We make motion components on our own lines with our own tooling, and we need an AC servo motor with a keyed shaft. Machine builders will use it to drive feed axes and robot joints, directly or through a gearbox. It starts, stops and reverses all day, bolted by its flange to a bare metal machine plate in air of up to 40 °C. Gearbox oil may stand against its face, and coolant may wet the rest. We plan to build 20,000 a year.

Drives, plugs and machines exist already, so the motor must fit them. Fitters must be able to renew the shaft seal on the bench without opening the motor. The axis must know its angle at power-up.

| Need | Target or limit |
|---|---|
| Output | 1.3 kW; 8.3 N·m continuous at 1,500 rpm; 23 N·m peak; 3,000 rpm at most |
| Supply | 200 V class drive; 10.7 A continuous, 28 A peak |
| Cogging | 1% of rated torque at most |
| Shaft load in service | 686 N across the tip with 343 N along; bearings to last 20,000 h at 1,500 rpm |
| Occasional shaft load | 980 N across the middle of the shaft end, 392 N along |
| Flange | 130 mm square; four Ø9 holes on Ø145 for M8 bolts with Ø16 washers; pilot Ø110 h7, 6 high |
| Shaft end | Ø22 h6 × 40, tip 55 from the flange face; key 7 × 7 × 25; M5 thread in the end |
| Length behind the flange face | 170 mm at most |
| Reach of the power connector from the axis | 125 mm at most, plug off |
| Mass | 8.5 kg at most |
| Sealing | IP67 with plugs on, except at the shaft |
| Feedback | Absolute, 20 bits, serial, 5 V |
| Plugs | Power: MS3102 size 18-10; signal: ten pins, flange 22 square |

The designer's answer:

## What the ratings ask of the inside

The flange fixes the diameter. An M8 washer of Ø16 on Ø145 reaches in to a radius of 72.5 − 8 = 64.5 mm. The frame's corners are Ø126 with ribs 0.5 high, so they end at 63.5 and leave 1 mm. With a 3 mm wall, the stator is Ø120.

The rotor is Ø80.5 and the stack 54 mm long. The peak then needs a shear in the gap of 23 / (π/2 · 0.0805² · 0.054) = 42 kPa, and the rated torque 15 kPa. A surface-magnet motor can give that if its copper sheds heat well.

The tip load in service sets the front bearing's life. It acts 70 mm ahead of that bearing, and the bearings are 99 mm apart: 686 · 169 / 99 = 1,171 N.

## Main choices

| Choice | Taken | Set aside, and why |
|---|---|---|
| Winding | One coil on each of 12 teeth, ten poles | A distributed winding: crossing end turns need about 25 mm a side instead of 11.5 and 13, so the motor grows from 153 to about 178 mm |
| Front bearing | 6206 | 6205: about 12,000 h under the tip load |
| Bearing's hold | A retainer behind it | Clamping by the seal cover: a seal change would free the bearing |
| Frame | Extrusion | Die-cast tube: 1.5° of draft over 111 mm takes 2.9 mm, nearly the whole corner wall |
| Winding's hold | Potted in filled epoxy | Varnish only: air between coils and frame, and leads and joints left loose |

## Torque without cogging

Twelve slots and ten poles cog 60 times a turn, every 6°. The rotor core is two packs turned 3° apart, so the two halves oppose each other. Magnets are 3.5 mm thick in the middle and 3 at the edges.

An oval bore would bring cogging back. The connector side of the frame is solid, so the two sides next to it have grooves of 2.5 mm at most. Deep grooves there would leave one pair of sides much stiffer than the other when the frame shrinks onto the stator.

Each coil has 54 turns of Ø0.85 wire, with two branches in parallel: 5.35 A / 0.567 mm² = 9.4 A/mm². I estimate 0.88 N·m an ampere with warm magnets, so 8.3 N·m takes about 9.4 A and 23 N·m about 26 of the 28 A, before saturation. The back voltage at 3,000 rpm should be about 173 V.

## Getting the heat out

At 10.7 A the hot winding loses about 3 · 10.7² · 0.37 Ω = 127 W; iron, seals and bearings add about 65 W. The frame's sides have some 0.08 m². At 12 W/m²K and 60 K they shed about 60 W, so most of the rest must leave through the flange into the machine plate.

The frame is shrunk on with 0.2 mm of interference. It loses 0.1 at 100 °C and up to 0.05 to tolerances. The remaining 0.05 should hold about 100 N·m against 23.

## Rotor at 3,000 rpm

A magnet of 14.5 g at a radius of 38 mm pulls 0.0145 · 314² · 0.038 = 54 N. Its bond of about 560 mm² sees 0.1 MPa, and an aramid band 0.25 mm thick backs it up. The running gap is 40.75 − 40.25 = 0.5 mm. Brass rings stop the magnets and are drilled for balance.

## Shaft, bearings and oil

The front 6206 locates the shaft. Its inner ring lies between a collar and a circlip; its outer ring is clamped by the retainer. Its Ø30 bore passes over the Ø28 seal track. With 343 N along and 90 N of preload, P = 0.56 · 1,171 + 1.84 · 433 = 1,452 N, and (19,500 / 1,452)³ million turns is about 26,900 h at 1,500 rpm.

The rear 6204 floats against a wave washer, because an aluminium frame at 100 °C outgrows the shaft by 99 · 11·10⁻⁶ · 80 = 0.09 mm. An O-ring in its bore keeps the outer ring from creeping round.

At the keyway's inner end I count only the Ø18 round below it. Bending is 686 · 28 / 573 = 34 MPa and peak torsion 23,000 / 1,145 = 20 MPa. With notch factors of about 2.1 and 3 for the keyway's end they make √(71² + 3 · 60²) = 126 MPa, against some 200 MPa that machined C45 bears in endless reversal. The key's flank carries 2,090 N on 21.5 × 2.7 mm, or 36 MPa.

An FKM lip seal faces the oil from its own cover. With the key out, three face screws free that cover. Their threads in the shield are blind, so oil cannot pass along them.

## Materials and processes at 20,000 a year

| Pieces | Material | Process and what it asks |
|---|---|---|
| Frame | 6063-T6 | Extruded; one section throughout, then bored, drilled and milled |
| Shields, seal cover, encoder cover, connector block | A380 | Die-cast; draft, cored holes, 0.5 mm on machined faces |
| Shaft | C45 | Turned, milled, hardened under the seal, ground |
| Laminations | M400-50A, 0.5 mm | Progressive die |
| Bearing retainer | S355 | Stamped, countersunk, zinc plated |
| Balance rings | Brass C360 | Turned from hollow bar |
| Insulators | PPS-GF40 | Injection moulded; pegs that allow for shrinkage |
| Slot liners | PET film between aramid papers (the model lists only PET so far) | Die-cut, folded hot |
| Connection board | FR4 | Four heavy copper layers |
| Gaskets; lead bush | NBR; silicone | Die-cut; moulded |

Bearings, magnets, seals, encoder, receptacles, wire and screws are bought.

## Wires, earth and encoder

All coils are wound alike; the board reverses six and joins the star. Three 1.5 mm² leads run from its terminals through a bush in the frame to the power receptacle. The earth lead has its own M4 screw on a bare milled seat. The connector block stands on that seat with bare lands.

The encoder has its own bearings and rides on a Ø9 stub. A slit leaf spring stops it turning but lets it follow the shaft. Six wires run from a keyed plug to the signal receptacle.

## Assembly and service

1. Stack and weld the stator, insulate, wind, and solder on the board.
2. Press the guide pin into the frame and shrink the frame onto the stator.
3. Fit bush, earth lug and connector block; solder the phase leads from the open rear; pot round a mandrel.
4. Build the rotor, magnetise and balance it, and add the front shield and seal cover.
5. Fit the rear shield, then lower the rotor in on a guide.
6. Fit the encoder, store its zero with the rotor locked by current, and close the cover.

## Check against the brief

| Target | Verdict |
|---|---|
| 1.3 kW, 8.3 N·m continuous | To be tested for heat, on a metal plate |
| 23 N·m within 28 A | To be tested; the estimate leaves about 7% for saturation |
| 3,000 rpm on 200 V | To be tested |
| Cogging 1% | To be tested; estimate 0.5% |
| 20,000 h | Met for fatigue: 26,900 h at the front bearing; grease life near 100 °C and the encoder's own bearings to be tested. The bearing order must first name a grease, with its life worked out |
| 980 N and 392 N | Met: 980 · 149 / 99 = 1,475 N on a front bearing of 11.3 kN static; with the thrust and preload, 0.6 · 1,475 + 0.5 · 482 = 1,126 N is less, so 1,475 N counts |
| Flange and shaft end | Met, to the sizes given: pilot 109.97 (h7 allows 109.965 to 110), shaft 21.99 (h6 allows 21.987 to 22), and 1 mm between washers and frame |
| Length 170 mm | Met: 153 |
| Connector 125 mm | Met: 109, or 110 with its cap |
| Mass 8.5 kg | Met by estimate: about 7.5 kg, against 7.1 aimed at |
| IP67 except at the shaft | To be tested |
| Seal change | Met: the bearing stays clamped |
| Feedback and plugs | Met by bought units: 20 bits, serial, 5 V; MS3102E18-10P; ten pins on a 22 mm flange. The encoder's heat limit is still to be had from its maker, for a frame near 100 °C |

Weak spots, of which the first three stay open: the peak torque has little reserve; if it falls short, the stack must grow into the 17 mm of length still free. The power contacts are rated for 23 A, so 28 A is for bursts only; the buyer must tell us how long they last. No sensor sits in the winding; the drive's overload model guards it, if the buyer confirms that his drives have one to suit. The slot liners, at an estimated 115 °C, are class F, a step below the wire's class H. A potted stator cannot be rewound.

design.py (build123d, millimetres) builds the pieces and their assembly, and ends with product, the parts list, where each made piece names the folder of its shop programs. Its other words: bodies: what moves as one, the first standing still; joins: how the copies of a body hold; joints: a tree, each at 0 in the pose drawn; flexible: thin and springy; cables: drawn only; order: each copy with the way it comes from, and how far; show: about six seconds of the product at work; stands: false if it is held, hung or bolted down; mounted: what a wall, door or bench holds; in_place: wound, tied or threaded where it sits; yearly: how many are made in a year; spec: the ratings, loads, sizes and flows of such a product; drives: what moves each axis; tools: tool points with their payload. Part 1 of 2:

FILE: design.py
"""AC servo motor with a 130 mm flange: 1.3 kW, 200 V, 8.3 N m at 1500 rpm, 12 slots and 10 poles, absolute encoder.

The motor's own z runs along the shaft, from the flange face towards the shaft end. The connectors point to -x.
"""
import math

from build123d import *


# ---- Shop allowances
STOCK = 0.5  # on die-cast faces that are machined
DRAFT, CORE_DRAFT = 1.5, 3  # degrees, outside and inside
PLAY = 0.03  # off the diameter of a spigot
STATOR_FIT = 0.2  # shrunk at 170 C; a frame at 100 C loses 0.1 of it and the tolerances 0.05, and the rest holds 100 N m
CORE_FIT = 0.06  # on the rotor's knurled seat
BEARING_FIT = 0.01  # k5 journals, H7 bores
LEAD_IN = 0.5
EDGE_BREAK = 0.3  # on the frame's cut edges that a hand meets: round both ends, and at the step of the block's seat
BLEND = 0.6  # radius in the inside corners of castings
CLEAR = {2.5: 2.9, 3: 3.4, 4: 4.5, 5: 5.5, 6: 6.6}  # clearance holes
PITCH = {2.5: 0.45, 3: 0.5, 4: 0.7, 5: 0.8, 6: 1.0}
CORD, GLAND_DEPTH, GLAND_WIDTH = 1.5, 1.2, 2  # O-rings, squeezed by a fifth
GASKET_T, GASKET_GAP, GASKET_ROOM = 2, 1.55, 0.3  # flat gaskets: free, squeezed (by 0.25 if the sheet is 0.2 thin), and clear of the lands that stop the squeeze
FLANGE_GASKET_T, FLANGE_GASKET_GAP = 1, 0.8  # under the receptacles, whose screws squeeze them without a stop
TOOTHED = {3: (3.2, 6, 0.4), 4: (4.3, 8, 0.5)}  # serrated washers DIN 6798 A: bore, outside, thickness

# ---- Flange: the standard 130 servo flange, with holes on 145 and a pilot of 110 h7
FLANGE, FLANGE_R = 130, 23
FLANGE_T = 12
PILOT_D, PILOT_H, PILOT_MOUTH_D = 110, 6, 108.6
MOUNT_PCD, MOUNT_D, MOUNT_ANGLE = 145, 9, 45
JACK_PCD, JACK_M, JACK_ANGLE = 142, 4, 39
TIE_PCD, TIE_M, TIE_ANGLE, TIE_BORE_D, TIE_BORE_DEPTH = 132, 6, 60, 11.5, 6.5
TIE_L, TIE_TAP = 20, 17.5
RECESS_D = 106.8
BODY_L = 153  # flange face to the back of the encoder cover

# ---- Seal cover
COVER_D, COVER_FACE_Z = 102, 5.5
COVER_T, COVER_SPIGOT_D, COVER_SPIGOT_H, COVER_LIP_D = 8, 55, 4, 41
COVER_Z = COVER_FACE_Z - COVER_T
RIM_RING_D, RIM_CORD = 100, 4  # the O-ring that keeps dirt out of the gap between cover and pilot; oil is stopped by the ring on the cover's spigot
RIM_GROOVE_W, RIM_GROOVE_Z, RIM_LAND_D, RIM_STRETCH = 5, 2.2, 106.4, 3
POCKETS, POCKET_ID, POCKET_OD, POCKET_R, POCKET_DRAFT, POCKET_DEPTH = 12, 54.5, 95, 2.8, 15, 3
RIB_W, SCREW_RIB_W, BOSS_R, BOSS_AT = 3.5, 5.5, 10, 47
FACE_PCD, FACE_M, FACE_BORE_D, FACE_BORE_DEPTH = 88.5, 5, 9.5, 5.2
FACE_L, FACE_TAP, FACE_BOSS_END = 12, 10.5, -18.5  # blind threads in the shield, which let no oil in
SEAL_D, SEAL_OD, SEAL_W, SEAL_SUNK = 28, 45, 7, 0.5

# ---- Front bearing 6206, its hub and its retainer
FRONT_BEARING = (30, 62, 16)
BALL, RACE = 0.295, 0.155  # a ball's diameter and a ring's height, as shares of outside less bore
WEB_Z, SHOULDER_Z = -6, -7  # back of the shield's web, and the shoulder of the bearing
RETAINER_Z = SHOULDER_Z - FRONT_BEARING[2]
CLAMP = 0.15  # the outer ring stands proud of its hub, also when it is 0.12 narrow; the retainer, drawn flat, springs onto the bosses
FRONT_HUB_D, WALL = 71, 4
CORNER_POCKETS = [[(62.3, 8), (62.3, 40), (52, 40), (48.8, 43.4), (45.8, 41.2), (52, 34)],
                  [(44.4, 43.2), (44.4, 62.3), (40.8, 62.3), (40.8, 46.6)],
                  [(6, 62.3), (25.3, 56.2), (25.3, 62.3)]]
RETAINER_T, RETAINER_BORE, RETAINER_SIDE, RETAINER_TIP, RETAINER_R = 5, 54, 34, 52, 8
RETAINER_ANGLE, RETAINER_M, RETAINER_L, RETAINER_TAP, RETAINER_HEAD_D = 60, 5, 16, 12.5, 11.2  # countersunk screws of its own centre it and hold it from behind
FACE_CORED, RETAINER_CORED = 10, 15.5  # depths of the cored holes in the shield's bosses
CIRCLIP_T, CIRCLIP_GROOVE_D, CIRCLIP_GROOVE_W = 1.5, 28.6, 1.6  # DIN 471, 30

# ---- Stator
SLOTS, SHEET_T, SHEETS = 12, 0.5, 108
STACK = SHEETS * SHEET_T
STACK_FRONT = -42
STACK_REAR = STACK_FRONT - STACK
STATOR_D, STATOR_BORE = 120, 81.5
TOOTH_W, TIP_AT, YOKE_AT, SLOT_MOUTH, SLOT_R = 10, 42.5, 53, 3.4, 0.6
PEG_AT, PEG_HOLE_D, PEG_L = 55.6, 3, 3
PEG_W, PEG_T = 2.8, 2  # oval pegs: their width centres and clocks an insulator, and along the radius they leave 0.3 either way for its shrinkage
NOTCH_W, NOTCH_DEPTH = 4.3, 1.8  # for the weld seams, and one for the pin
NEEDLE_ROOM = 3  # between two coils, for a winding needle of 2.6
LINER_T, LINER_LAP = 0.25, 2.5  # a liner stands out of each end of the stack, for creepage
LINER_L = STACK + 2 * LINER_LAP
WEDGE_LAP = 3.5  # over each lip of a liner: 4 of creepage from the wire to the tooth's tip
SADDLE_H, SADDLE_R, CHEEK_T, LINER_PLAY, INSULATOR_D = 4, 1.5, 1.5, 0.1, 116
FRONT_CHEEK_H, REAR_CHEEK_H = 11.5, 13
POST_T, POST_W, TAIL_GROOVE_W = 3.6, 11.5, 1  # on the rear insulator, behind each tooth
COIL_FROM, COIL_TO = TIP_AT + 2 * LINER_T, YOKE_AT - 2 * LINER_T
WIRE_D, TURNS, TAIL_AT, TAIL_APART, TAIL_OUT = 0.85, 54, 55, 6.5, 0.8  # 0.92 over the enamel: the turns take 80% of their window
# All twelve coils are wound alike, and the board reverses six of them. A phase has two branches in parallel, each of two neighbouring
# teeth in series from its terminal to the star point: (tooth's angle, 1 if the current enters by the tail at the smaller angle, else -1).
# With ten poles the phases lie at 345, 105 and 225 electrical degrees.
PHASES = {"U": [[(30, -1), (0, 1)], [(180, -1), (210, 1)]],
          "V": [[(90, 1), (60, -1)], [(240, 1), (270, -1)]],
          "W": [[(150, -1), (120, 1)], [(300, -1), (330, 1)]]}
BOARD_ID, BOARD_OD, BOARD_T, TAIL_HOLE_D = 84, 116, 1.6, 1.2
BOARD_Z = STACK_REAR - REAR_CHEEK_H - BOARD_T
BOARD_PEG_TEETH, BOARD_PEG_AT, BOARD_PEG_D, BOARD_PEG_L, BOARD_PEG_HOLE_D = (0, 90, 240), (54.9, 8.3), 2, 4.5, 2.3  # uneven, so the board goes on one way only
TERMINAL_AT, TERMINAL_PITCH, TERMINAL_D, TERMINAL_H, TERMINAL_HOLE_D = 44.5, 6.5, 3.6, 3, 2  # forked, for the three phase leads
POTTING_FRONT, POTTING_REAR = -29.5, -114.7
PIN_D, PIN_L, PIN_Z, PIN_IN, PIN_FIT = 4, 6, -72, 1.7, 0.02  # it stands in the frame first, and leads the stack in by a notch; the connector block covers it

# ---- Rotor
POLES, STAGGER = 10, 3
CORE_D, CORE_BORE, CORE_HOLES, CORE_HOLE_D, CORE_HOLE_PCD = 73, 32, 5, 8, 52
MAGNET_T, MAGNET_EDGE, MAGNET_SPAN, BOND = 3.5, 3, 33, 0.05
MAGNET_ROOM = 0.4  # behind each row: a pack is counted to length within half a sheet, and what is pressed on next must land on it, clear of the magnets
MAGNET_L = STACK / 2 - MAGNET_ROOM
POLE_RIB_W, POLE_RIB_H = 1.7, 0.8  # between the magnets
BAND_T = 0.25
RING_D, RING_T, RING_EDGE = 76, 4, 0.3  # they stand above the core, and stop the magnets

# ---- Shaft: end 22 h6 x 40 with a key 7 x 7 to JIS B 1301 and an M5 centre hole
SHAFT_D, SHAFT_OUT, SHAFT_END_L, END_M, END_TAP = 22, 55, 40, 5, 12
KEY_W, KEY_H, KEY_L, KEYWAY_DEPTH, KEYWAY_L = 7, 7, 25, 4, 28
KEY_SCREW_Z, KEY_M, KEY_SCREW_L, KEY_BORE_D, KEY_BORE_DEPTH, KEY_TAP = 35, 2.5, 8, 4.8, 2.7, 4.5
JOURNAL_Z, COLLAR_D, REAR_COLLAR_D, NECK_D, STUB_D, STUB_L, STUB_M, STUB_TAP = -3, 38, 26, 16, 9, 7, 4, 11
FLAT_AT, FLAT_L = 3.8, 6.5  # clocks the encoder's hub

# ---- Frame
FRAME_L, FRAME_ROUND_D, FRAME_REAR_BORE, FRAME_RAW_BORE = 111, 126, 118, 116
FRAME_END = -FLANGE_T - FRAME_L
LOBE_SIDE, FIN_SIDE = 39.5, 35  # how far each flat side runs from its middle
GROOVES, GROOVE_W, GROOVE_PITCH, FIRST_GROOVE, FIN_R = 10, 3.5, 6, -24, 0.6
SHALLOW_GROOVE = 2.5  # at most, on the two sides next to the solid pad: they balance it, so that the shrunk frame keeps the stator round
FLUTE_R, FLUTE_H, FLUTE_PITCH, ROUND_FLUTES, WALL_FLUTES = 0.7, 0.5, 2, 8, 4  # fine ribs in each corner
SPIGOT_H = 5
SEAT_DEPTH, SEAT_FRONT = 0.6, -60.5  # milled flat and left bare, for the block's gasket, its lands and the earth lug
SEAT_X = SEAT_DEPTH - FLANGE / 2
LEAD_Z, LEAD_SLOT = -112.5, (19, 6)
BUSH_T, BUSH_L, BUSH_GRIP = 1, 6.1, 0.4
PLATE_SIZE, PLATE_Z = (36, 44, 0.2), -37  # rating plate

# ---- Rear shield and bearing 6204
REAR_BEARING, REAR_BEARING_Z = (20, 47, 14), -121
WAVE_OD, WAVE_ID, WAVE_T, WAVE_H = 46.6, 39.2, 0.6, 2.2  # free height 3.3: it pushes with 90 N
CREEP_GLAND_DEPTH = 1.3  # an O-ring in the bore keeps the outer ring from creeping round, and lets it slide
REAR_T, REAR_PLATE_T, REAR_PAD_D, REAR_HUB_D, REAR_HOLE_D = 5, 4.5, 96, 55, 18
REAR_FACE = FRAME_END - REAR_T

# ---- Encoder and its cover
# It runs on bearings of its own and rides on the shaft; a leaf spring keeps it from turning and follows the shaft's end by 0.5 along and 0.1 across, either way.
ENCODER_D, ENCODER_H, ENCODER_ROOM_D, ENCODER_ROOM_H = 46, 15, 48, 1.5
ENCODER_PCD, ENCODER_M, ENCODER_L, ENCODER_TAP = 56, 3, 6, 7
LEAF_T, LEAF_BORE, ENCODER_FOOT_H, ENCODER_WALL = 0.3, 35, 1, 2
LEAF_EAR_W, LEAF_ARM_W, LEAF_SLIT_W = 7, 1.8, 1.8
LEAF_SLIT_FROM, LEAF_SLIT_TO, ENCODER_FOOT_ANGLE = -13, 88, 98  # degrees from an ear
ENCODER_BEARING, ENCODER_SPAN = (12, 18, 4), 4.5
ENCODER_BOARD_T, HUB_END_T, HUB_HOLE_D = 1.2, 2.5, 8
SOCKET_AT, SOCKET_SIZE, SIGNALS, SIGNAL_PITCH = (3, 13), (6, 10, 4.4), 6, 1.25
HOOD_Z = REAR_FACE - GASKET_GAP
HOOD_H = BODY_L + HOOD_Z
HOOD_ID, HOOD_WALL, HOOD_TOP_T, HOOD_RIM_D, HOOD_RIM_T = 66, 2.6, 2.2, 75, 4
HOOD_PCD, HOOD_M, HOOD_ANGLE, HOOD_EAR_D, HOOD_L, HOOD_TAP = 82, 4, 45, 11, 12, 8
HOOD_PAD_X, HOOD_PAD_T, HOOD_NECK_W, HOOD_PORT_D, HOOD_PAD_TAP = -44, 8, 23, 12, 5.5
HOOD_SEAT_W, HOOD_SEAT_D = 49, 73.6
HOOD_RIBS, HOOD_RIB_PITCH, HOOD_RIB_W, HOOD_RIB_H = 5, 10, 3, 1.6  # on each of three sides, ten degrees apart

# ---- Connectors. Power: MS3102 18-10, shell 1 1/8-18 UNEF
POWER_Z = -103.5
POWER = dict(flange=35, flange_t=3, holes=27, shell=28.6, bore=24, length=19, back=25, back_l=4, pin=2.4, cup=3.6, cup_l=6)
POWER_PINS = [(0, 5.6), (-5.6, 0), (0, -5.6), (5.6, 0)]  # U, V, W, earth
SIGNAL = dict(flange=22, flange_t=2.5, holes=16, shell=16.5, bore=13, length=13, back=11, back_l=5, pin=0.8, cup=1.3, cup_l=3)
SIGNAL_PINS = [(2.2 * row, 2.4 * (k - (count - 1) / 2)) for row, count in ((-1, 3), (0, 4), (1, 3)) for k in range(count)]
RECEPTACLE_M = 3
SIGNAL_CAP_LIFT = 2.5  # the small cap ends above the heads of the screws
CAP_WALL, CAP_STRETCH, CAP_R = 1.5, 0.025, 3.5
BLOCK_H, BLOCK_BORE, BLOCK_TAP = 20, 27, 7
BLOCK_BACK, BLOCK_FRONT, BLOCK_W, BLOCK_FOOT_T, BLOCK_INSET, BLOCK_M, BLOCK_L, FOOT_TAP = -19, 42, 60, 4, 5.5, 4, 12, 7
BLOCK_LAND, GASKET_TAB = 9.5, 2.5  # a land at each corner of the foot, and the gasket's tabs between them
PORCH_FRONT, PORCH_W, PORCH_H, PORCH_WALL, PORCH_SLOPE = 39, 33, 13, 3, 15  # room for the earth lug, under a sloping roof
EARTH_AT, EARTH_M, EARTH_L, LOCK_T, LUG_T, LUG_REACH, LUG_TUBE = (4, 9), 4, 8, 0.5, 1.6, 14, 4.2
PHASE_LEAD_D, SIGNAL_LEAD_D = 2, 0.9  # 1.5 and 0.2 mm2 in ETFE


# ---------------------------------------------------------------- sketches and patterns
def polar(radius, angle):
    return radius * math.cos(math.radians(angle)), radius * math.sin(math.radians(angle))


def circle_of(pcd, count, start=0):
    return [polar(pcd / 2, start + k * 360 / count) for k in range(count)]


def square_of(side):
    return [(x * side / 2, y * side / 2) for x, y in ((1, 1), (-1, 1), (-1, -1), (1, -1))]


def lean(height, angle=DRAFT):
    return height * math.tan(math.radians(angle))


def section(*points):
    """A closed half section through (r, z), to revolve about Z."""
    with BuildSketch(Plane.XZ) as half:
        Polygon(*points, align=None)
    return half.sketch


def cone(radius, z, to_z, angle=DRAFT):
    """Half section of a boss or a core that has this radius at z and narrows towards to_z."""
    return section((0, z), (radius, z), (radius - lean(abs(to_z - z), angle), to_z), (0, to_z))


def faces_at(builder, z):
    return builder.faces().filter_by(Plane.XY).filter_by_position(Axis.Z, z - 0.01, z + 0.01)


def spigot(bore, face, way, height=SPIGOT_H):
    """Contour of a spigot with its O-ring groove, from its tip to the joint face."""
    r, root = (bore - PLAY) / 2, bore / 2 - GLAND_DEPTH
    near, far = (height - GLAND_WIDTH) / 2, (height + GLAND_WIDTH) / 2
    steps = [(r - LEAD_IN, height), (r, height - LEAD_IN), (r, far), (root, far), (root, near), (r, near), (r, 0)]
    return [(x, face + way * h) for x, h in steps]


MOUNT_HOLES = circle_of(MOUNT_PCD, 4, MOUNT_ANGLE)
JACK_HOLES = circle_of(JACK_PCD, 4, JACK_ANGLE)
TIE_HOLES = circle_of(TIE_PCD, 4, TIE_ANGLE)
FACE_HOLES = circle_of(FACE_PCD, 3)
RETAINER_HOLES = circle_of(FACE_PCD, 3, RETAINER_ANGLE)
HOOD_HOLES = circle_of(HOOD_PCD, 4, HOOD_ANGLE)
ENCODER_HOLES = circle_of(ENCODER_PCD, 3)
BLOCK_HOLES = [(x, side * (BLOCK_W / 2 - BLOCK_INSET)) for x in (BLOCK_BACK + BLOCK_INSET, BLOCK_FRONT - BLOCK_INSET) for side in (1, -1)]
TEETH = [k * 360 / SLOTS for k in range(SLOTS)]
FLIP = Rot(180, 0, 0)
SPARE = 1.5  # pitches of drilled hole under a blind thread
BEYOND = FLANGE  # a radius outside every piece


def drilled_depth(size, tapped):
    return tapped + SPARE * PITCH[size] + 0.1


def blind_thread(size, tapped):
    """Half section of a tapped hole from z = 0 down, with its countersink, its core hole and the drill's point."""
    r, core, depth = size / 2, (size - PITCH[size]) / 2, drilled_depth(size, tapped)
    return section((0, 0), (r + 0.2, 0), (r, -0.2), (r, -tapped), (core, -tapped), (core, -depth), (0, -depth - lean(core, 20)))


def tapped_hole(size, tapped):
    with BuildPart() as hole:
        revolve(blind_thread(size, tapped), Axis.Z)
    return hole.part


# ---------------------------------------------------------------- front shield; z = 0 is the flange face
HUB_END = RETAINER_Z + CLAMP
FRONT_BORE_R = (FRONT_BEARING[1] + BEARING_FIT) / 2
PILOT_CONTOUR = [(PILOT_D / 2 - 0.3, PILOT_H), ((PILOT_D - PLAY) / 2, PILOT_H - 0.3), ((PILOT_D - PLAY) / 2, 0)]
RECESS_CONTOUR = [(PILOT_MOUTH_D / 2, PILOT_H), (RECESS_D / 2, PILOT_H - 2), (RECESS_D / 2, COVER_Z), (COVER_SPIGOT_D / 2 + 0.4, COVER_Z), (COVER_SPIGOT_D / 2, COVER_Z - 0.8)]
FRONT_BORE_CONTOUR = [(FRONT_BORE_R + LEAD_IN, HUB_END), (FRONT_BORE_R, HUB_END + LEAD_IN), (FRONT_BORE_R, SHOULDER_Z), (COVER_SPIGOT_D / 2, SHOULDER_Z)]
FRONT_SPIGOT_CONTOUR = spigot(STATOR_D, -FLANGE_T, -1)


def front_shield_casting():
    back, top = -FLANGE_T - STOCK, PILOT_H + STOCK
    spigot_end, hub_end = back - SPIGOT_H, HUB_END - STOCK
    with BuildPart() as casting:
        with BuildSketch(Plane.XY.offset(STOCK)):
            RectangleRounded(FLANGE, FLANGE, FLANGE_R)
        extrude(amount=back - STOCK, taper=DRAFT)
        revolve(cone(PILOT_D / 2 + 2 * STOCK, STOCK, top), Axis.Z)
        revolve(cone(STATOR_D / 2 + STOCK + lean(SPIGOT_H), back, spigot_end), Axis.Z)
        revolve(cone(STATOR_D / 2 - WALL + 2 * STOCK, spigot_end, WEB_Z), Axis.Z, mode=Mode.SUBTRACT)
        # hub, screw bosses and ribs
        revolve(cone(FRONT_HUB_D / 2 + STOCK, WEB_Z, hub_end), Axis.Z)
        for holes, end in ((FACE_HOLES, FACE_BOSS_END), (RETAINER_HOLES, hub_end)):
            with BuildSketch(Plane.XY.offset(WEB_Z)):
                with Locations(holes):
                    Circle(FACE_M + 0.5)
            extrude(amount=end - WEB_Z, taper=DRAFT)
        with BuildSketch(Plane.XY.offset(WEB_Z)):
            with PolarLocations((FRONT_HUB_D + STATOR_D - 2 * WALL) / 4, 6):
                Rectangle((STATOR_D - FRONT_HUB_D) / 2, WALL)
        extrude(amount=-FLANGE_T - WEB_Z - WALL, taper=CORE_DRAFT)
        fillet(faces_at(casting, WEB_Z).edges(), BLEND)
        # cored: the recess for the seal cover, the bearing's bore, the counterbores, the holes in the corners and the bosses
        revolve(cone(RECESS_D / 2 - 0.3, top, COVER_Z + STOCK, CORE_DRAFT), Axis.Z, mode=Mode.SUBTRACT)
        revolve(cone(FRONT_BORE_R - 0.3, hub_end, SHOULDER_Z - STOCK), Axis.Z, mode=Mode.SUBTRACT)
        revolve(cone(COVER_SPIGOT_D / 2 - 0.4, SHOULDER_Z - STOCK, COVER_Z + STOCK, CORE_DRAFT), Axis.Z, mode=Mode.SUBTRACT)
        with BuildSketch(Plane.XY.offset(STOCK)):
            with Locations(TIE_HOLES):
                Circle(TIE_BORE_D / 2)
        extrude(amount=-TIE_BORE_DEPTH - STOCK, taper=CORE_DRAFT, mode=Mode.SUBTRACT)
        with BuildSketch(Plane.XY.offset(back)):
            with Locations(MOUNT_HOLES):
                Circle(MOUNT_D / 2 - 0.2)
            with Locations(JACK_HOLES):
                Circle((JACK_M - PITCH[JACK_M]) / 2 - 0.1)
        extrude(amount=STOCK - back, taper=DRAFT, mode=Mode.SUBTRACT)
        for holes, mouth, depth in ((FACE_HOLES, COVER_Z + STOCK, -FACE_CORED), (RETAINER_HOLES, hub_end, RETAINER_CORED)):
            with BuildSketch(Plane.XY.offset(mouth)):
                with Locations(holes):
                    Circle((FACE_M - PITCH[FACE_M]) / 2 - 0.1)
            extrude(amount=depth, taper=DRAFT, mode=Mode.SUBTRACT)
        with BuildSketch(Plane.XY.offset(back)) as lightening:  # the thick corners are cored from behind
            with PolarLocations(0, 4):
                for corners in CORNER_POCKETS:
                    Polygon(*corners, align=None)
            fillet(lightening.vertices(), 1.2)
        extrude(amount=FLANGE_T - WALL + STOCK, taper=CORE_DRAFT, mode=Mode.SUBTRACT)
    return casting.part


def make_front_shield():
    above, below, tip = PILOT_H + 1, HUB_END - 1, -FLANGE_T - SPIGOT_H
    inside = STATOR_D / 2 - WALL - STOCK
    with BuildPart() as shield:
        add(front_shield_casting())
        revolve(section((0, PILOT_H), *PILOT_CONTOUR, (BEYOND, 0), (BEYOND, above), (0, above)), Axis.Z, mode=Mode.SUBTRACT)
        revolve(section((inside, tip), *FRONT_SPIGOT_CONTOUR, (BEYOND, -FLANGE_T), (BEYOND, below), (inside, below)), Axis.Z, mode=Mode.SUBTRACT)
        revolve(section((0, below), (inside, below), (inside, HUB_END), *FRONT_BORE_CONTOUR, *RECESS_CONTOUR[::-1], (0, PILOT_H)), Axis.Z, mode=Mode.SUBTRACT)
        with Locations(MOUNT_HOLES):
            CounterSinkHole(MOUNT_D / 2, MOUNT_D / 2 + 0.3, counter_sink_angle=90)
        with Locations(JACK_HOLES):
            CounterSinkHole(JACK_M / 2, JACK_M / 2 + 0.3, counter_sink_angle=90)
        with Locations(TIE_HOLES):
            Hole(CLEAR[TIE_M] / 2)
        with Locations([(x, y, COVER_Z) for x, y in FACE_HOLES]):
            add(tapped_hole(FACE_M, FACE_TAP), mode=Mode.SUBTRACT)
        with Locations([Pos(x, y, HUB_END) * FLIP for x, y in RETAINER_HOLES]):
            add(tapped_hole(RETAINER_M, RETAINER_TAP), mode=Mode.SUBTRACT)
    return shield.part


# ---------------------------------------------------------------- seal cover; z = 0 is its seat
SEAL_SEAT = COVER_T - SEAL_SUNK - SEAL_W
RIM_GROOVE = [(RIM_RING_D / 2, RIM_GROOVE_Z + RIM_GROOVE_W), (RIM_RING_D / 2, RIM_GROOVE_Z)]
COVER_FRONT_CONTOUR = [(COVER_D / 2 - 0.2, COVER_T), (COVER_D / 2, COVER_T - 0.2), (COVER_D / 2, RIM_GROOVE_Z + RIM_GROOVE_W), *RIM_GROOVE, (RIM_LAND_D / 2, RIM_GROOVE_Z)]
COVER_SPIGOT_CONTOUR = spigot(COVER_SPIGOT_D, 0, -1, COVER_SPIGOT_H)
COVER_BACK_CONTOUR = [*COVER_SPIGOT_CONTOUR, (RIM_LAND_D / 2 - LEAD_IN, 0), (RIM_LAND_D / 2, LEAD_IN)]
SEAL_BORE_CONTOUR = [(SEAL_OD / 2 + 0.6, COVER_T), (SEAL_OD / 2, COVER_T - 1), (SEAL_OD / 2, SEAL_SEAT), (COVER_LIP_D / 2, SEAL_SEAT), (COVER_LIP_D / 2, -COVER_SPIGOT_H)]


def pockets(z):
    """The twelve pockets between the ribs; those beside a screw give way to its boss."""
    with BuildSketch(Plane.XY.offset(z)) as outline:
        Circle(POCKET_OD / 2)
        Circle(POCKET_ID / 2, mode=Mode.SUBTRACT)
        with PolarLocations(POCKET_OD / 2, POCKETS):
            Rectangle(POCKET_OD / 2, RIB_W, mode=Mode.SUBTRACT)
        with PolarLocations(BOSS_AT, len(FACE_HOLES)):
            Rectangle(POCKET_OD / 2, SCREW_RIB_W, mode=Mode.SUBTRACT)
            Circle(BOSS_R, mode=Mode.SUBTRACT)
        fillet(outline.vertices(), POCKET_R)
    return outline.sketch


def seal_cover_casting():
    top, back, floor = COVER_T + STOCK, -STOCK, COVER_T - POCKET_DEPTH
    with BuildPart() as casting:
        revolve(cone(RIM_LAND_D / 2 + STOCK, back, RIM_GROOVE_Z + STOCK), Axis.Z)
        revolve(cone(COVER_D / 2 + STOCK, RIM_GROOVE_Z + STOCK, top), Axis.Z)
        revolve(cone(COVER_SPIGOT_D / 2 + STOCK + lean(COVER_SPIGOT_H), back, back - COVER_SPIGOT_H), Axis.Z)
        revolve(cone(SEAL_OD / 2 - 0.3, top, SEAL_SEAT + STOCK, CORE_DRAFT), Axis.Z, mode=Mode.SUBTRACT)
        revolve(cone(COVER_LIP_D / 2 - 0.4, SEAL_SEAT + STOCK, back - COVER_SPIGOT_H, CORE_DRAFT), Axis.Z, mode=Mode.SUBTRACT)
        extrude(pockets(top), amount=floor - top, dir=(0, 0, 1), taper=POCKET_DRAFT, mode=Mode.SUBTRACT)
        fillet(faces_at(casting, floor).edges(), 1)
        with BuildSketch(Plane.XY.offset(top)):
            with Locations(FACE_HOLES):
                Circle(FACE_BORE_D / 2 - 0.3)
        extrude(amount=-FACE_BORE_DEPTH, taper=CORE_DRAFT, mode=Mode.SUBTRACT)
    return casting.part


def make_seal_cover():
    with BuildPart() as cover:
        add(seal_cover_casting())
        revolve(section(*COVER_BACK_CONTOUR, *COVER_FRONT_CONTOUR[::-1], *SEAL_BORE_CONTOUR), Axis.Z, mode=Mode.INTERSECT)
        with Locations([(x, y, COVER_T) for x, y in FACE_HOLES]):
            CounterBoreHole(CLEAR[FACE_M] / 2, FACE_BORE_D / 2, FACE_BORE_DEPTH)
    return cover.part


# ---------------------------------------------------------------- bearing retainer; z = 0 is its back
RETAINER_HALF = (2 * RETAINER_SIDE - RETAINER_TIP) * math.tan(math.radians(30))
RETAINER_CORNERS = [tuple(Vector(RETAINER_TIP, side * RETAINER_HALF).rotate(Axis.Z, 120 * k))[:2] for k in range(3) for side in (-1, 1)]


def make_retainer():
    with BuildPart() as retainer:
        with BuildSketch() as plate:
            Polygon(*RETAINER_CORNERS, align=None)
            fillet(plate.vertices(), RETAINER_R)
        extrude(amount=RETAINER_T)
        Hole(RETAINER_BORE / 2)
        with Locations([Pos(x, y) * FLIP for x, y in FACE_HOLES]):
            CounterSinkHole(CLEAR[RETAINER_M] / 2, RETAINER_HEAD_D / 2, counter_sink_angle=90)
    return retainer.part


# ---------------------------------------------------------------- frame; z = 0 is its front end
STATOR_STOP = STACK_REAR + FLANGE_T
FRAME_BORE_CONTOUR = [(STATOR_D / 2 + LEAD_IN, 0), (STATOR_D / 2, -1), (STATOR_D / 2, STATOR_STOP), (FRAME_REAR_BORE / 2, STATOR_STOP),
                      (FRAME_REAR_BORE / 2, 1 - FRAME_L), (FRAME_REAR_BORE / 2 + LEAD_IN, -FRAME_L)]


def side_plane(x, z):
    """A plane that faces the connector side, with its own x towards the shaft end."""
    return Plane((x, 0, z), x_dir=(0, 0, 1), z_dir=(-1, 0, 0))


def frame_outline(z=0):
    """A round with four flat sides; the corners stay free for the mounting bolts."""
    with BuildSketch(Plane.XY.offset(z)) as outline:
        Circle(FRAME_ROUND_D / 2)
        with PolarLocations(FLANGE / 4, 4):
            with Locations((0, (FIN_SIDE - LOBE_SIDE) / 2)):
                Rectangle(FLANGE / 2, FIN_SIDE + LOBE_SIDE)
        fillet(outline.vertices(), 2)
    return outline.sketch


def frame_profile():
    """The extrusion: fins on three sides, a flat pad on the fourth, and fine ribs in the corners."""
    with BuildSketch() as profile:
        add(frame_outline())
        for side, floor in ((0, 0), (90, FLANGE / 2 - SHALLOW_GROOVE), (270, FLANGE / 2 - SHALLOW_GROOVE)):
            for k in range(GROOVES):
                across = FIRST_GROOVE + k * GROOVE_PITCH
                root = max(floor, math.sqrt((FRAME_ROUND_D / 2) ** 2 - across**2))
                with Locations(Rot(Z=side) * Pos(root + GROOVE_PITCH, across)):
                    RectangleRounded(2 * GROOVE_PITCH, GROOVE_W, 2 * FIN_R, mode=Mode.SUBTRACT)
        tips = [v for v in profile.vertices() if max(-v.Y, v.X, v.Y) > FLANGE / 2 - 0.01 and min(abs(v.X), abs(v.Y)) < FIN_SIDE - 2.5]
        fillet(tips, FIN_R)
        sunk, radius = FLUTE_R - FLUTE_H, FRAME_ROUND_D / 2
        middle, step = 45 + math.degrees(math.asin(FIN_SIDE / radius) - math.asin(LOBE_SIDE / radius)) / 2, math.degrees(FLUTE_PITCH / radius)
        with PolarLocations(0, 4):
            with Locations([polar(radius - sunk, middle + (k - (ROUND_FLUTES - 1) / 2) * step) for k in range(ROUND_FLUTES)]):
                Circle(FLUTE_R)
            with Locations([(FLANGE / 2 - (k + 2) * FLUTE_PITCH, FIN_SIDE - sunk) for k in range(WALL_FLUTES)]):
                Circle(FLUTE_R)
        Circle(FRAME_RAW_BORE / 2, mode=Mode.SUBTRACT)
    return profile.sketch


def make_frame():
    pad = side_plane(SEAT_X, FLANGE_T)
    with BuildPart() as frame:
        extrude(frame_profile(), amount=-FRAME_L, dir=(0, 0, 1))
        revolve(section((0, 0), *FRAME_BORE_CONTOUR, (0, -FRAME_L)), Axis.Z, mode=Mode.SUBTRACT)
        with Locations([Pos(x, y) * end for x, y in TIE_HOLES for end in (Pos(), Pos(0, 0, -FRAME_L) * FLIP)]):
            add(tapped_hole(TIE_M, TIE_TAP), mode=Mode.SUBTRACT)
        with BuildSketch(pad):
            with Locations((SEAT_FRONT, 0)):
                Rectangle(FRAME_L, FLANGE, align=(Align.MAX, Align.CENTER))
        extrude(amount=SEAT_DEPTH, mode=Mode.SUBTRACT)
        with BuildSketch(pad):
            with Locations((LEAD_Z, 0)):
                SlotOverall(*LEAD_SLOT, rotation=90)
            with Locations((POWER_Z + EARTH_AT[0], EARTH_AT[1])):
                Circle(EARTH_M / 2)
            with Locations((PIN_Z, 0)):
                Circle((PIN_D - PIN_FIT) / 2)
        extrude(amount=-FLANGE / 4, mode=Mode.SUBTRACT)
        with Locations([pad * Pos(POWER_Z + x, y) for x, y in BLOCK_HOLES]):
            add(tapped_hole(BLOCK_M, FOOT_TAP), mode=Mode.SUBTRACT)
    return frame.part


# ---------------------------------------------------------------- rear shield; z = 0 is its joint face
REAR_BORE_R = (REAR_BEARING[1] + 2 * BEARING_FIT) / 2
REAR_HUB_END = REAR_BEARING_Z + REAR_BEARING[2] - FRAME_END
WASHER_SEAT = REAR_BEARING_Z - WAVE_H - FRAME_END
REAR_SPIGOT_CONTOUR = spigot(FRAME_REAR_BORE, 0, 1)
CREEP_RING_Z = REAR_HUB_END - REAR_BEARING[2] / 2
CREEP_GROOVE = [(REAR_BORE_R + CREEP_GLAND_DEPTH, CREEP_RING_Z + side * GLAND_WIDTH / 2) for side in (1, -1)]
REAR_BORE_CONTOUR = [(REAR_BORE_R + LEAD_IN, REAR_HUB_END), (REAR_BORE_R, REAR_HUB_END - LEAD_IN), (REAR_BORE_R, WASHER_SEAT), (REAR_HOLE_D / 2, WASHER_SEAT),
                     (REAR_HOLE_D / 2, ENCODER_ROOM_H - REAR_T)]
ENCODER_ROOM_CONTOUR = [(ENCODER_ROOM_D / 2 + 0.3, -REAR_T), (ENCODER_ROOM_D / 2, 0.3 - REAR_T), (ENCODER_ROOM_D / 2, ENCODER_ROOM_H - REAR_T), REAR_BORE_CONTOUR[-1]]


def rear_shield_casting():
    web, pad, tip, hub_end = -STOCK, -REAR_T - STOCK, SPIGOT_H + STOCK, REAR_HUB_END + STOCK
    with BuildPart() as casting:
        extrude(frame_outline(STOCK), amount=-REAR_PLATE_T - STOCK, dir=(0, 0, 1), taper=DRAFT)
        revolve(cone(REAR_PAD_D / 2, -REAR_PLATE_T, pad, 30), Axis.Z)
        revolve(cone(FRAME_REAR_BORE / 2 + STOCK + lean(SPIGOT_H), STOCK, tip), Axis.Z)
        revolve(cone(FRAME_REAR_BORE / 2 - WALL + STOCK, tip, web, CORE_DRAFT), Axis.Z, mode=Mode.SUBTRACT)
        revolve(cone(REAR_HUB_D / 2 + STOCK, web, hub_end), Axis.Z)
        fillet(faces_at(casting, web).edges(), BLEND)
        with BuildSketch(Plane.XY.offset(web)):
            with Locations(HOOD_HOLES):
                Circle(HOOD_M + 0.5)
            with Locations(ENCODER_HOLES):
                Circle(ENCODER_M + 1)
        extrude(amount=HOOD_TAP - STOCK, taper=CORE_DRAFT)
        with BuildSketch(Plane.XY.offset(web)):
            with PolarLocations((REAR_HUB_D + FRAME_REAR_BORE - 2 * WALL) / 4, 4, HOOD_ANGLE):
                Rectangle((FRAME_REAR_BORE - REAR_HUB_D) / 2, WALL - 1)
        extrude(amount=WALL + STOCK, taper=CORE_DRAFT)
        revolve(cone(REAR_BORE_R - 0.3, hub_end, WASHER_SEAT + STOCK), Axis.Z, mode=Mode.SUBTRACT)
        revolve(cone(REAR_HOLE_D / 2 - 0.4, WASHER_SEAT + STOCK, pad, CORE_DRAFT), Axis.Z, mode=Mode.SUBTRACT)
        revolve(cone(ENCODER_ROOM_D / 2 - STOCK, pad, pad + ENCODER_ROOM_H, CORE_DRAFT), Axis.Z, mode=Mode.SUBTRACT)
    return casting.part


def make_rear_shield():
    above, below, inside = REAR_HUB_END + 1, -REAR_T - 1, FRAME_REAR_BORE / 2 - WALL - STOCK
    with BuildPart() as shield:
        add(rear_shield_casting())
        revolve(section((inside, SPIGOT_H), *REAR_SPIGOT_CONTOUR, (BEYOND, 0), (BEYOND, above), (inside, above)), Axis.Z, mode=Mode.SUBTRACT)
        revolve(section((0, above), (inside, above), (inside, REAR_HUB_END), *REAR_BORE_CONTOUR, *ENCODER_ROOM_CONTOUR[-2::-1],
                        (BEYOND, -REAR_T), (BEYOND, below), (0, below)), Axis.Z, mode=Mode.SUBTRACT)
        revolve(section((0, CREEP_GROOVE[0][1]), *CREEP_GROOVE, (0, CREEP_GROOVE[1][1])), Axis.Z, mode=Mode.SUBTRACT)
        with Locations(TIE_HOLES):
            Hole(CLEAR[TIE_M] / 2)
        with Locations([Pos(x, y, -REAR_T) * FLIP for x, y in HOOD_HOLES]):
            add(tapped_hole(HOOD_M, HOOD_TAP), mode=Mode.SUBTRACT)
        with Locations([Pos(x, y, -REAR_T) * FLIP for x, y in ENCODER_HOLES]):
            add(tapped_hole(ENCODER_M, ENCODER_TAP), mode=Mode.SUBTRACT)
    return shield.part


# ---------------------------------------------------------------- encoder cover and its gasket; z = 0 is the gasket's seat
def keyhole(diameter, reach, width, radius, z=0, ears=False):
    """A round with a neck towards the receptacle."""
    with BuildSketch(Plane.XY.offset(z)) as outline:
        Circle(diameter / 2)
        Rectangle(-reach, width, align=(Align.MAX, Align.CENTER))
        if ears:
            with PolarLocations(HOOD_PCD / 2 - HOOD_EAR_D / 2, 4, HOOD_ANGLE):
                SlotCenterToCenter(HOOD_EAR_D, HOOD_EAR_D)
        corners = [v for v in outline.vertices() if v.X < reach + 0.01 or abs(math.hypot(v.X, v.Y) - diameter / 2) < 0.01]
        fillet(corners, radius)
    return outline.sketch


def hood_room(z=0):
    return keyhole(HOOD_ID, HOOD_PAD_X + HOOD_PAD_T, HOOD_NECK_W, 1.5, z)


def hood_rim(reach, z=0, ears=True):
    return keyhole(HOOD_RIM_D, reach, HOOD_NECK_W + HOOD_RIM_D - HOOD_ID, 2, z, ears)


def hood_seat(less=0):
    """Milled out for the gasket; the four ears stay high and bear on the shield."""
    with BuildSketch() as seat:
        Circle(HOOD_SEAT_D / 2 - less)
        with PolarLocations(0, 2, angular_range=180):
            Rectangle(BEYOND, HOOD_SEAT_W - 2 * less)
    return seat.sketch


def encoder_cover_casting():
    reach, mouth = HOOD_PAD_X - STOCK - lean(HOOD_H), GASKET_GAP + STOCK
    with BuildPart() as casting:
        extrude(keyhole(HOOD_ID + 2 * HOOD_WALL, reach, HOOD_NECK_W + 2 * HOOD_WALL, 2.5, mouth), amount=-HOOD_H - mouth, dir=(0, 0, 1), taper=DRAFT)
        fillet(casting.faces().sort_by(Axis.Z)[0].edges(), 1.5)
        with BuildSketch(Plane.XY.offset(mouth)):
            for side in (0, 90, 270):
                with PolarLocations(HOOD_ID / 2 + HOOD_WALL + HOOD_RIB_H, HOOD_RIBS, side - HOOD_RIB_PITCH * (HOOD_RIBS - 1) / 2, HOOD_RIBS * HOOD_RIB_PITCH):
                    RectangleRounded(HOOD_RIB_H + 2 * HOOD_WALL, HOOD_RIB_W, 1, align=(Align.MAX, Align.CENTER))
        extrude(amount=2 - HOOD_H - mouth, taper=DRAFT)
        extrude(hood_rim(reach - 0.2, mouth), amount=-HOOD_RIM_T - mouth, dir=(0, 0, 1), taper=DRAFT)
        extrude(hood_room(mouth), amount=HOOD_TOP_T - HOOD_H - mouth, dir=(0, 0, 1), taper=DRAFT + 0.5, mode=Mode.SUBTRACT)
        fillet(faces_at(casting, HOOD_TOP_T - HOOD_H).edges(), BLEND)
    return casting.part


def make_encoder_cover():
    pad = side_plane(HOOD_PAD_X, -HOOD_H / 2)
    with BuildPart() as cover:
        add(encoder_cover_casting())
        split(bisect_by=Plane.XY.offset(GASKET_GAP), keep=Keep.BOTTOM)
        extrude(hood_seat(), amount=GASKET_GAP, dir=(0, 0, 1), mode=Mode.SUBTRACT)
        split(bisect_by=pad, keep=Keep.BOTTOM)
        with Locations(HOOD_HOLES):
            Hole(CLEAR[HOOD_M] / 2)
        with BuildSketch(pad):
            Circle(HOOD_PORT_D / 2)
        extrude(amount=-2 * HOOD_PAD_T, mode=Mode.SUBTRACT)
        with Locations([pad * Pos(x, y) for x, y in square_of(SIGNAL["holes"])]):  # blind, so that no water passes the gasket
            add(tapped_hole(RECEPTACLE_M, HOOD_PAD_TAP), mode=Mode.SUBTRACT)
    return cover.part


def make_cover_gasket():
    with BuildPart() as gasket:
        with BuildSketch():
            add(hood_rim(HOOD_PAD_X, ears=False))
            add(hood_seat(GASKET_ROOM), mode=Mode.INTERSECT)
            add(hood_room(), mode=Mode.SUBTRACT)
        extrude(amount=GASKET_T, dir=(0, 0, 1))
    return gasket.part


# ---------------------------------------------------------------- connector block and its gasket; z = 0 is the gasket's seat, x points to the shaft end
def block_foot(z=0):
    with BuildSketch(Plane.XY.offset(z)) as foot:
        with Locations(((BLOCK_BACK + BLOCK_FRONT) / 2, 0)):
            RectangleRounded(BLOCK_FRONT - BLOCK_BACK, BLOCK_W, BLOCK_INSET)
    return foot.sketch


def block_seat(less=0):
    """Milled out for the gasket; the four corners stay high and bear on the frame."""
    with BuildSketch() as seat:
        with Locations(((BLOCK_BACK + BLOCK_FRONT) / 2, 0)):
            Rectangle(BEYOND, BLOCK_W - 2 * (BLOCK_LAND + less))
            Rectangle(BLOCK_FRONT - BLOCK_BACK - 2 * (BLOCK_LAND + less), BEYOND)
    return seat.sketch


def block_room(z=0):
    """Under the receptacle, from the lead bush to the earth lug."""
    half, front = BLOCK_BORE / 2 + lean(BLOCK_H, DRAFT + 0.5), PORCH_FRONT - PORCH_WALL
    with BuildSketch(Plane.XY.offset(z)) as room:
        with Locations(((front - half) / 2, 0)):
            RectangleRounded(front + half, 2 * half, PORCH_WALL + 1)
    return room.sketch


def sloped_room(outline, z, height, angle):
    """An outline at z, drafted up to that height, with a roof that falls from the tower's front."""
    with BuildPart() as room:
        extrude(outline, amount=height - z, dir=(0, 0, 1), taper=angle)
        split(bisect_by=Plane((POWER["flange"] / 2, 0, height)).rotated((0, PORCH_SLOPE, 0)), keep=Keep.BOTTOM)
    return room.part


def connector_block_casting():
    sole, top, tower = -GASKET_GAP - STOCK, BLOCK_H + STOCK, POWER["flange"] + 2 * lean(BLOCK_H)
    with BuildSketch(Plane.XY.offset(sole)) as porch:
        Rectangle(PORCH_FRONT + 0.5, PORCH_W + 2, align=(Align.MIN, Align.CENTER))
        fillet(porch.vertices(), BLOCK_INSET)
    with BuildPart() as casting:
        add(sloped_room(porch.sketch, sole, PORCH_H, CORE_DRAFT))
        fillet(casting.faces().filter_by(lambda face: 0.9 < face.normal_at().Z < 0.99).edges().filter_by(lambda edge: edge.center().Z < PORCH_H - 0.01), 2)
        extrude(block_foot(sole), amount=BLOCK_FOOT_T - sole, dir=(0, 0, 1), taper=DRAFT)
        with BuildSketch(Plane.XY.offset(sole)):
            RectangleRounded(tower, tower, 4.5)
        extrude(amount=top - sole, taper=DRAFT)
        fillet([edge for face in faces_at(casting, BLOCK_FOOT_T) for wire in face.inner_wires() for edge in wire.edges()], BLEND)
        add(sloped_room(block_room(sole), sole, PORCH_H - PORCH_WALL, DRAFT + 0.5), mode=Mode.SUBTRACT)
        revolve(cone(BLOCK_BORE / 2, PORCH_H - PORCH_WALL, top, DRAFT + 0.5), Axis.Z, mode=Mode.SUBTRACT)
    return casting.part


def make_connector_block():
    with BuildPart() as block:
        add(connector_block_casting())
        split(bisect_by=Plane.XY.offset(-GASKET_GAP), keep=Keep.TOP)
        extrude(block_seat(), amount=-GASKET_GAP, dir=(0, 0, 1), mode=Mode.SUBTRACT)
        split(bisect_by=Plane.XY.offset(BLOCK_H), keep=Keep.BOTTOM)
        with Locations(BLOCK_HOLES):
            Hole(CLEAR[BLOCK_M] / 2)
        with Locations([(x, y, BLOCK_H) for x, y in square_of(POWER["holes"])]):
            add(tapped_hole(RECEPTACLE_M, BLOCK_TAP), mode=Mode.SUBTRACT)
    return block.part


def make_block_gasket():
    with BuildPart() as gasket:
        with BuildSketch():
            add(block_foot())
            add(block_seat(GASKET_ROOM), mode=Mode.INTERSECT)
            Rectangle(BEYOND, BLOCK_W - 2 * (BLOCK_LAND - GASKET_TAB), mode=Mode.INTERSECT)
            add(block_room(), mode=Mode.SUBTRACT)
        extrude(amount=GASKET_T, dir=(0, 0, 1))
    return gasket.part


def make_lead_bush():  # grips the three phase leads in the frame's slot and keeps the resin in; z = 0 is the block's seat
    length, width = LEAD_SLOT
    with BuildPart() as bush:
        with BuildSketch():
            SlotOverall(length + 2 * BUSH_T, width + 2 * BUSH_T)
        extrude(amount=BUSH_T, taper=1)
        with BuildSketch():
            SlotOverall(length + BUSH_GRIP, width + BUSH_GRIP)
        extrude(amount=-BUSH_L, taper=1)
        chamfer(bush.edges().group_by(Axis.Z)[0], 0.3)
        with GridLocations(TERMINAL_PITCH, 0, len(PHASES), 1):
            Hole(PHASE_LEAD_D / 2)
    return bush.part


def make_rating_plate():
    with BuildPart() as plate:
        with BuildSketch():
            RectangleRounded(*PLATE_SIZE[:2], 2)
        extrude(amount=PLATE_SIZE[2])
    return plate.part


# ---------------------------------------------------------------- stator
HALF_PITCH = 180 / SLOTS
SLOT_SIDE = [tuple(Vector(u, TOOTH_W / 2).rotate(Axis.Z, -HALF_PITCH))[:2] for u in (TIP_AT, YOKE_AT)]
SLOT_APEX = [(u / math.cos(math.radians(HALF_PITCH)), 0) for u in (TIP_AT, YOKE_AT)]
SLOT_CORNERS = [SLOT_APEX[0], *SLOT_SIDE, SLOT_APEX[1], *[(x, -y) for x, y in SLOT_SIDE[::-1]]]
TAILS = [(TAIL_AT, side * TAIL_APART / 2) for side in (-1, 1)]
TERMINALS = [(-math.sqrt(TERMINAL_AT**2 - y**2), y) for y in (TERMINAL_PITCH, 0, -TERMINAL_PITCH)]
BOARD_PEGS = [tuple(Vector(BOARD_PEG_AT).rotate(Axis.Z, tooth))[:2] for tooth in BOARD_PEG_TEETH]
INNER_CHEEK, OUTER_CHEEK = TIP_AT - LINER_PLAY - CHEEK_T / 2, YOKE_AT + LINER_PLAY + CHEEK_T / 2
COIL_EYE = (TOOTH_W + 2 * LINER_T, STACK + 2 * SADDLE_H)
# where the pieces that the resin is poured round lie in the motor
LINER_PLACES = [Location((0, 0, STACK_REAR - LINER_LAP), (0, 0, tooth + HALF_PITCH)) for tooth in TEETH]
COIL_PLACES = [Location((0, 0, STACK_REAR + STACK / 2), (0, 0, tooth)) for tooth in TEETH]
TERMINAL_PLACES = [Pos(x, y, BOARD_Z) for x, y in TERMINALS]
FRONT_INSULATOR, REAR_INSULATOR, BOARD = Pos(0, 0, STACK_FRONT), Pos(0, 0, STACK_REAR) * FLIP, Pos(0, 0, BOARD_Z)

PIN, BUSH = side_plane(PIN_IN - STATOR_D / 2, PIN_Z).location, side_plane(SEAT_X, LEAD_Z).location * Rot(Z=90)


def slot():
    """One slot about +x, without its mouth: each half is square to its tooth."""
    with BuildSketch() as room:
        Polygon(*SLOT_CORNERS, align=None)
        fillet(room.vertices(), SLOT_R)
    return room.sketch


def make_stator_lamination():
    with BuildPart() as lamination:
        with BuildSketch():
            Circle((STATOR_D + STATOR_FIT) / 2)
            Circle(STATOR_BORE / 2, mode=Mode.SUBTRACT)
            with PolarLocations(0, SLOTS, HALF_PITCH):
                add(slot(), mode=Mode.SUBTRACT)
            with PolarLocations(TIP_AT, SLOTS, HALF_PITCH):
                Rectangle(2 * SLOT_MOUTH, SLOT_MOUTH, mode=Mode.SUBTRACT)
            with PolarLocations(PEG_AT, SLOTS):
                Circle(PEG_HOLE_D / 2, mode=Mode.SUBTRACT)
            with PolarLocations(STATOR_D / 2, SLOTS):
                RectangleRounded(2 * NOTCH_DEPTH, NOTCH_W, 0.3, mode=Mode.SUBTRACT)
        extrude(amount=SHEET_T)
    return lamination.part


def make_slot_liner():
    with BuildPart() as liner:
        with BuildSketch():
            add(slot())
            offset(amount=-LINER_T, mode=Mode.SUBTRACT)
            with Locations((TIP_AT, 0)):
                Rectangle(2 * SLOT_MOUTH, NEEDLE_ROOM, mode=Mode.SUBTRACT)
        extrude(amount=LINER_L)
    return liner.part


def make_slot_wedge():
    """Closes the slot behind the liner's lips, once the coils are wound."""
    with BuildPart() as wedge:
        with BuildSketch():
            Polygon(*[((TIP_AT + layers * LINER_T) / math.cos(math.radians(HALF_PITCH)) - lean(abs(y), HALF_PITCH), y)
                      for layers, way in ((1, 1), (2, -1)) for y in (way * side * (NEEDLE_ROOM / 2 + WEDGE_LAP) for side in (-1, 0, 1))], align=None)
        extrude(amount=LINER_L, dir=(0, 0, 1))
    return wedge.part


def cheeks():
    with BuildSketch() as walls:
        for at in (INNER_CHEEK, OUTER_CHEEK):
            with PolarLocations(at, SLOTS):
                RectangleRounded(CHEEK_T, 2 * lean(at, HALF_PITCH) - SLOT_MOUTH - 0.5, 0.5)
    return walls.sketch


def insulator_ring(walls, height):
    """A ring on the yoke, with a saddle between two cheeks for each tooth's end turns; z = 0 lies on the stack."""
    with BuildPart() as saddle:
        with BuildSketch(Plane.YZ.offset(INNER_CHEEK)) as across:
            Rectangle(TOOTH_W - 2 * LINER_PLAY, SADDLE_H, align=(Align.CENTER, Align.MIN))
            fillet(across.vertices().group_by(Axis.Y)[-1], SADDLE_R)
        extrude(amount=OUTER_CHEEK - INNER_CHEEK)
    with BuildPart() as insulator:
        with BuildSketch():
            Circle(INSULATOR_D / 2)
            RegularPolygon(OUTER_CHEEK, SLOTS, major_radius=False, rotation=HALF_PITCH, mode=Mode.SUBTRACT)
        extrude(amount=CHEEK_T)
        extrude(walls, amount=height, dir=(0, 0, 1), taper=1)
        with PolarLocations(0, SLOTS):
            add(saddle.part)
        with BuildSketch():
            with PolarLocations(PEG_AT, 3):
                SlotOverall(PEG_W, PEG_T, rotation=90)
        extrude(amount=-PEG_L, taper=2)
    return insulator.part


def make_front_insulator():
    return insulator_ring(cheeks(), FRONT_CHEEK_H)


def make_rear_insulator():
    """Its posts hold the coils' tails upright in grooves; three pegs, longer than the tails, lead the board onto them."""
    post_at, r = OUTER_CHEEK + (POST_T - CHEEK_T) / 2, BOARD_PEG_D / 2
    with BuildPart() as peg:
        revolve(section((0, 0), (r, 0), (r - lean(BOARD_PEG_L, 1), BOARD_PEG_L - 1), (r - LEAD_IN, BOARD_PEG_L), (0, BOARD_PEG_L)), Axis.Z)
    with BuildSketch() as walls:
        add(cheeks())
        with PolarLocations(post_at, SLOTS):
            RectangleRounded(POST_T, POST_W, 0.5)
        with Locations([Rot(Z=-tooth) * Pos(post_at, -BOARD_PEG_AT[1] + 1) for tooth in BOARD_PEG_TEETH]):
            RectangleRounded(POST_T, POST_T + 2, 0.5)
    with BuildPart() as insulator:
        add(insulator_ring(walls.sketch, REAR_CHEEK_H))
        with BuildSketch(Plane.XY.offset(SADDLE_H)):
            with PolarLocations(0, SLOTS):
                with Locations([(x + TAIL_GROOVE_W / 2, y) for x, y in TAILS]):
                    SlotOverall(POST_T, TAIL_GROOVE_W, align=(Align.MAX, Align.CENTER))
        extrude(amount=REAR_CHEEK_H - SADDLE_H, taper=-0.5, mode=Mode.SUBTRACT)
        with Locations([(x, -y, REAR_CHEEK_H) for x, y in BOARD_PEGS]):
            add(peg.part)
    return insulator.part


def winding():
    """The outside of one coil with its two tails; z = 0 is the middle of the stack."""
    width, length = COIL_EYE
    with BuildPart() as body:
        for at in (COIL_FROM, COIL_TO):
            build = lean(at, HALF_PITCH) - (NEEDLE_ROOM + width) / 2
            with BuildSketch(Plane.YZ.offset(at)):
                RectangleRounded(width + 2 * build, length + 2 * build, SADDLE_R + build)
        loft()
        for x, y in TAILS:
            start = Vector(COIL_TO - WIRE_D, y, -length / 2 - WIRE_D)
            with BuildLine() as tail:
                FilletPolyline(start, (x, y, start.Z), (x, y, -STACK / 2 - REAR_CHEEK_H - BOARD_T - TAIL_OUT), radius=1.5)
            with BuildSketch(Plane.YZ.offset(start.X).shift_origin(start)):
                Circle(WIRE_D / 2)
            sweep(path=tail.line)
    return body.part


def make_coil():
    with BuildPart() as coil:
        add(winding())
        with BuildSketch(Plane.YZ):
            RectangleRounded(*COIL_EYE, SADDLE_R)
        extrude(amount=COIL_TO, mode=Mode.SUBTRACT)
    return coil.part


def make_connection_board():
    with BuildPart() as board:
        with BuildSketch():
            Circle(BOARD_OD / 2)
            Circle(BOARD_ID / 2, mode=Mode.SUBTRACT)
            with PolarLocations(0, SLOTS):
                with Locations(TAILS):
                    Circle(TAIL_HOLE_D / 2, mode=Mode.SUBTRACT)
            with Locations(TERMINALS):
                Circle(TERMINAL_HOLE_D / 2, mode=Mode.SUBTRACT)
            with Locations(BOARD_PEGS):
                Circle(BOARD_PEG_HOLE_D / 2, mode=Mode.SUBTRACT)
        extrude(amount=BOARD_T)
    return board.part


def make_phase_terminal():
    """A fork for one lead; z = 0 is the back of the board, and its shank goes through to +z."""
    with BuildPart() as terminal:
        Cylinder(TERMINAL_D / 2, TERMINAL_H, align=(Align.CENTER, Align.CENTER, Align.MAX))
        Cylinder(TERMINAL_HOLE_D / 2 - 0.05, BOARD_T + 0.5, align=(Align.CENTER, Align.CENTER, Align.MIN))
        with Locations((0, 0, LEAD_Z - BOARD_Z + PHASE_LEAD_D / 2)):
            Box(TERMINAL_D, PHASE_LEAD_D, TERMINAL_H, align=(Align.CENTER, Align.CENTER, Align.MAX), mode=Mode.SUBTRACT)
    return terminal.part


def make_potting():  # it also soaks in between the turns and under them
    """Resin, poured round a mandrel in the bore. It fills both ends, the notches, the slots' mouths and the room between the coils; z = 0 is the flange face."""
    with BuildSketch() as between_coils:
        with PolarLocations((COIL_FROM + COIL_TO) / 2 / math.cos(math.radians(HALF_PITCH)), SLOTS, HALF_PITCH):
            Rectangle(COIL_TO - COIL_FROM, NEEDLE_ROOM - 2 * LINER_PLAY)
    with BuildPart() as potting:
        for outside, start, end in ((STATOR_D, STACK_FRONT, POTTING_FRONT), (FRAME_REAR_BORE, STACK_REAR, POTTING_REAR)):
            revolve(section((STATOR_BORE / 2, start), (outside / 2, start), (outside / 2, end), (STATOR_BORE / 2, end)), Axis.Z)
        with BuildSketch(Plane.XY.offset(STACK_REAR)):
            add(between_coils.sketch)
            with PolarLocations(TIP_AT, SLOTS, HALF_PITCH):
                Rectangle(2 * SLOT_MOUTH, SLOT_MOUTH)
            with PolarLocations(STATOR_D / 2, SLOTS):
                RectangleRounded(2 * NOTCH_DEPTH, NOTCH_W, 0.3)
            Circle(STATOR_D / 2 - BOND, mode=Mode.INTERSECT)
            Circle(STATOR_BORE / 2 + BOND, mode=Mode.SUBTRACT)
        extrude(amount=STACK)
        with BuildSketch(Plane.XY.offset(STACK_REAR - LINER_LAP)):  # the lined slots
            with PolarLocations(0, SLOTS, HALF_PITCH):
                add(slot())
            add(between_coils.sketch, mode=Mode.SUBTRACT)
        extrude(amount=LINER_L, mode=Mode.SUBTRACT)
        with BuildSketch(side_plane(-TERMINAL_AT + TERMINAL_D / 4, LEAD_Z)):  # the phase leads
            with GridLocations(0, TERMINAL_PITCH, 1, len(PHASES)):
                Circle(PHASE_LEAD_D / 2 + 0.05)
        extrude(amount=STATOR_D / 2, mode=Mode.SUBTRACT)
        for places, piece in ((COIL_PLACES, winding()), ([FRONT_INSULATOR], make_front_insulator()), ([REAR_INSULATOR], make_rear_insulator()),
                              ([BOARD], make_connection_board()), (TERMINAL_PLACES, make_phase_terminal()), ([PIN], make_stator_pin()), ([BUSH], make_lead_bush())):
            with Locations(places):
                add(piece, mode=Mode.SUBTRACT)
    return potting.solids().sort_by(SortBy.VOLUME)[-1]


# ---------------------------------------------------------------- shaft and rotor; the shaft's z = 0 lies in the flange face
STEP_Z, COLLAR_END, SEAT_END = SHAFT_OUT - SHAFT_END_L, STACK_FRONT + RING_T, STACK_REAR - RING_T - 1
SHAFT_REAR = REAR_FACE - STUB_L
# each length of the shaft as (diameter, where it starts, its lead-in), from either end up to the collar
SHAFT_FRONT_STEPS = [(SHAFT_D - BEARING_FIT, SHAFT_OUT, 0.8), (SEAL_D, STEP_Z, 0.8), (FRONT_BEARING[0] + BEARING_FIT, JOURNAL_Z, LEAD_IN), (COLLAR_D, RETAINER_Z, LEAD_IN)]
SHAFT_REAR_STEPS = [(STUB_D - BEARING_FIT, SHAFT_REAR, LEAD_IN), (NECK_D, REAR_FACE, LEAD_IN), (REAR_BEARING[0] + BEARING_FIT, REAR_BEARING_Z - LEAD_IN, LEAD_IN),
                    (REAR_COLLAR_D, REAR_BEARING_Z + REAR_BEARING[2], LEAD_IN), (CORE_BORE + CORE_FIT, SEAT_END, 1), (COLLAR_D, COLLAR_END, LEAD_IN)]


def stepped(steps, way):
    """Contour of a row of steps that rise as z runs that way."""
    points = []
    for diameter, z, lead_in in steps:
        if points:
            points.append((points[-1][0], z))
        points += [(diameter / 2 - lead_in, z), (diameter / 2, z + way * lead_in)]
    return points
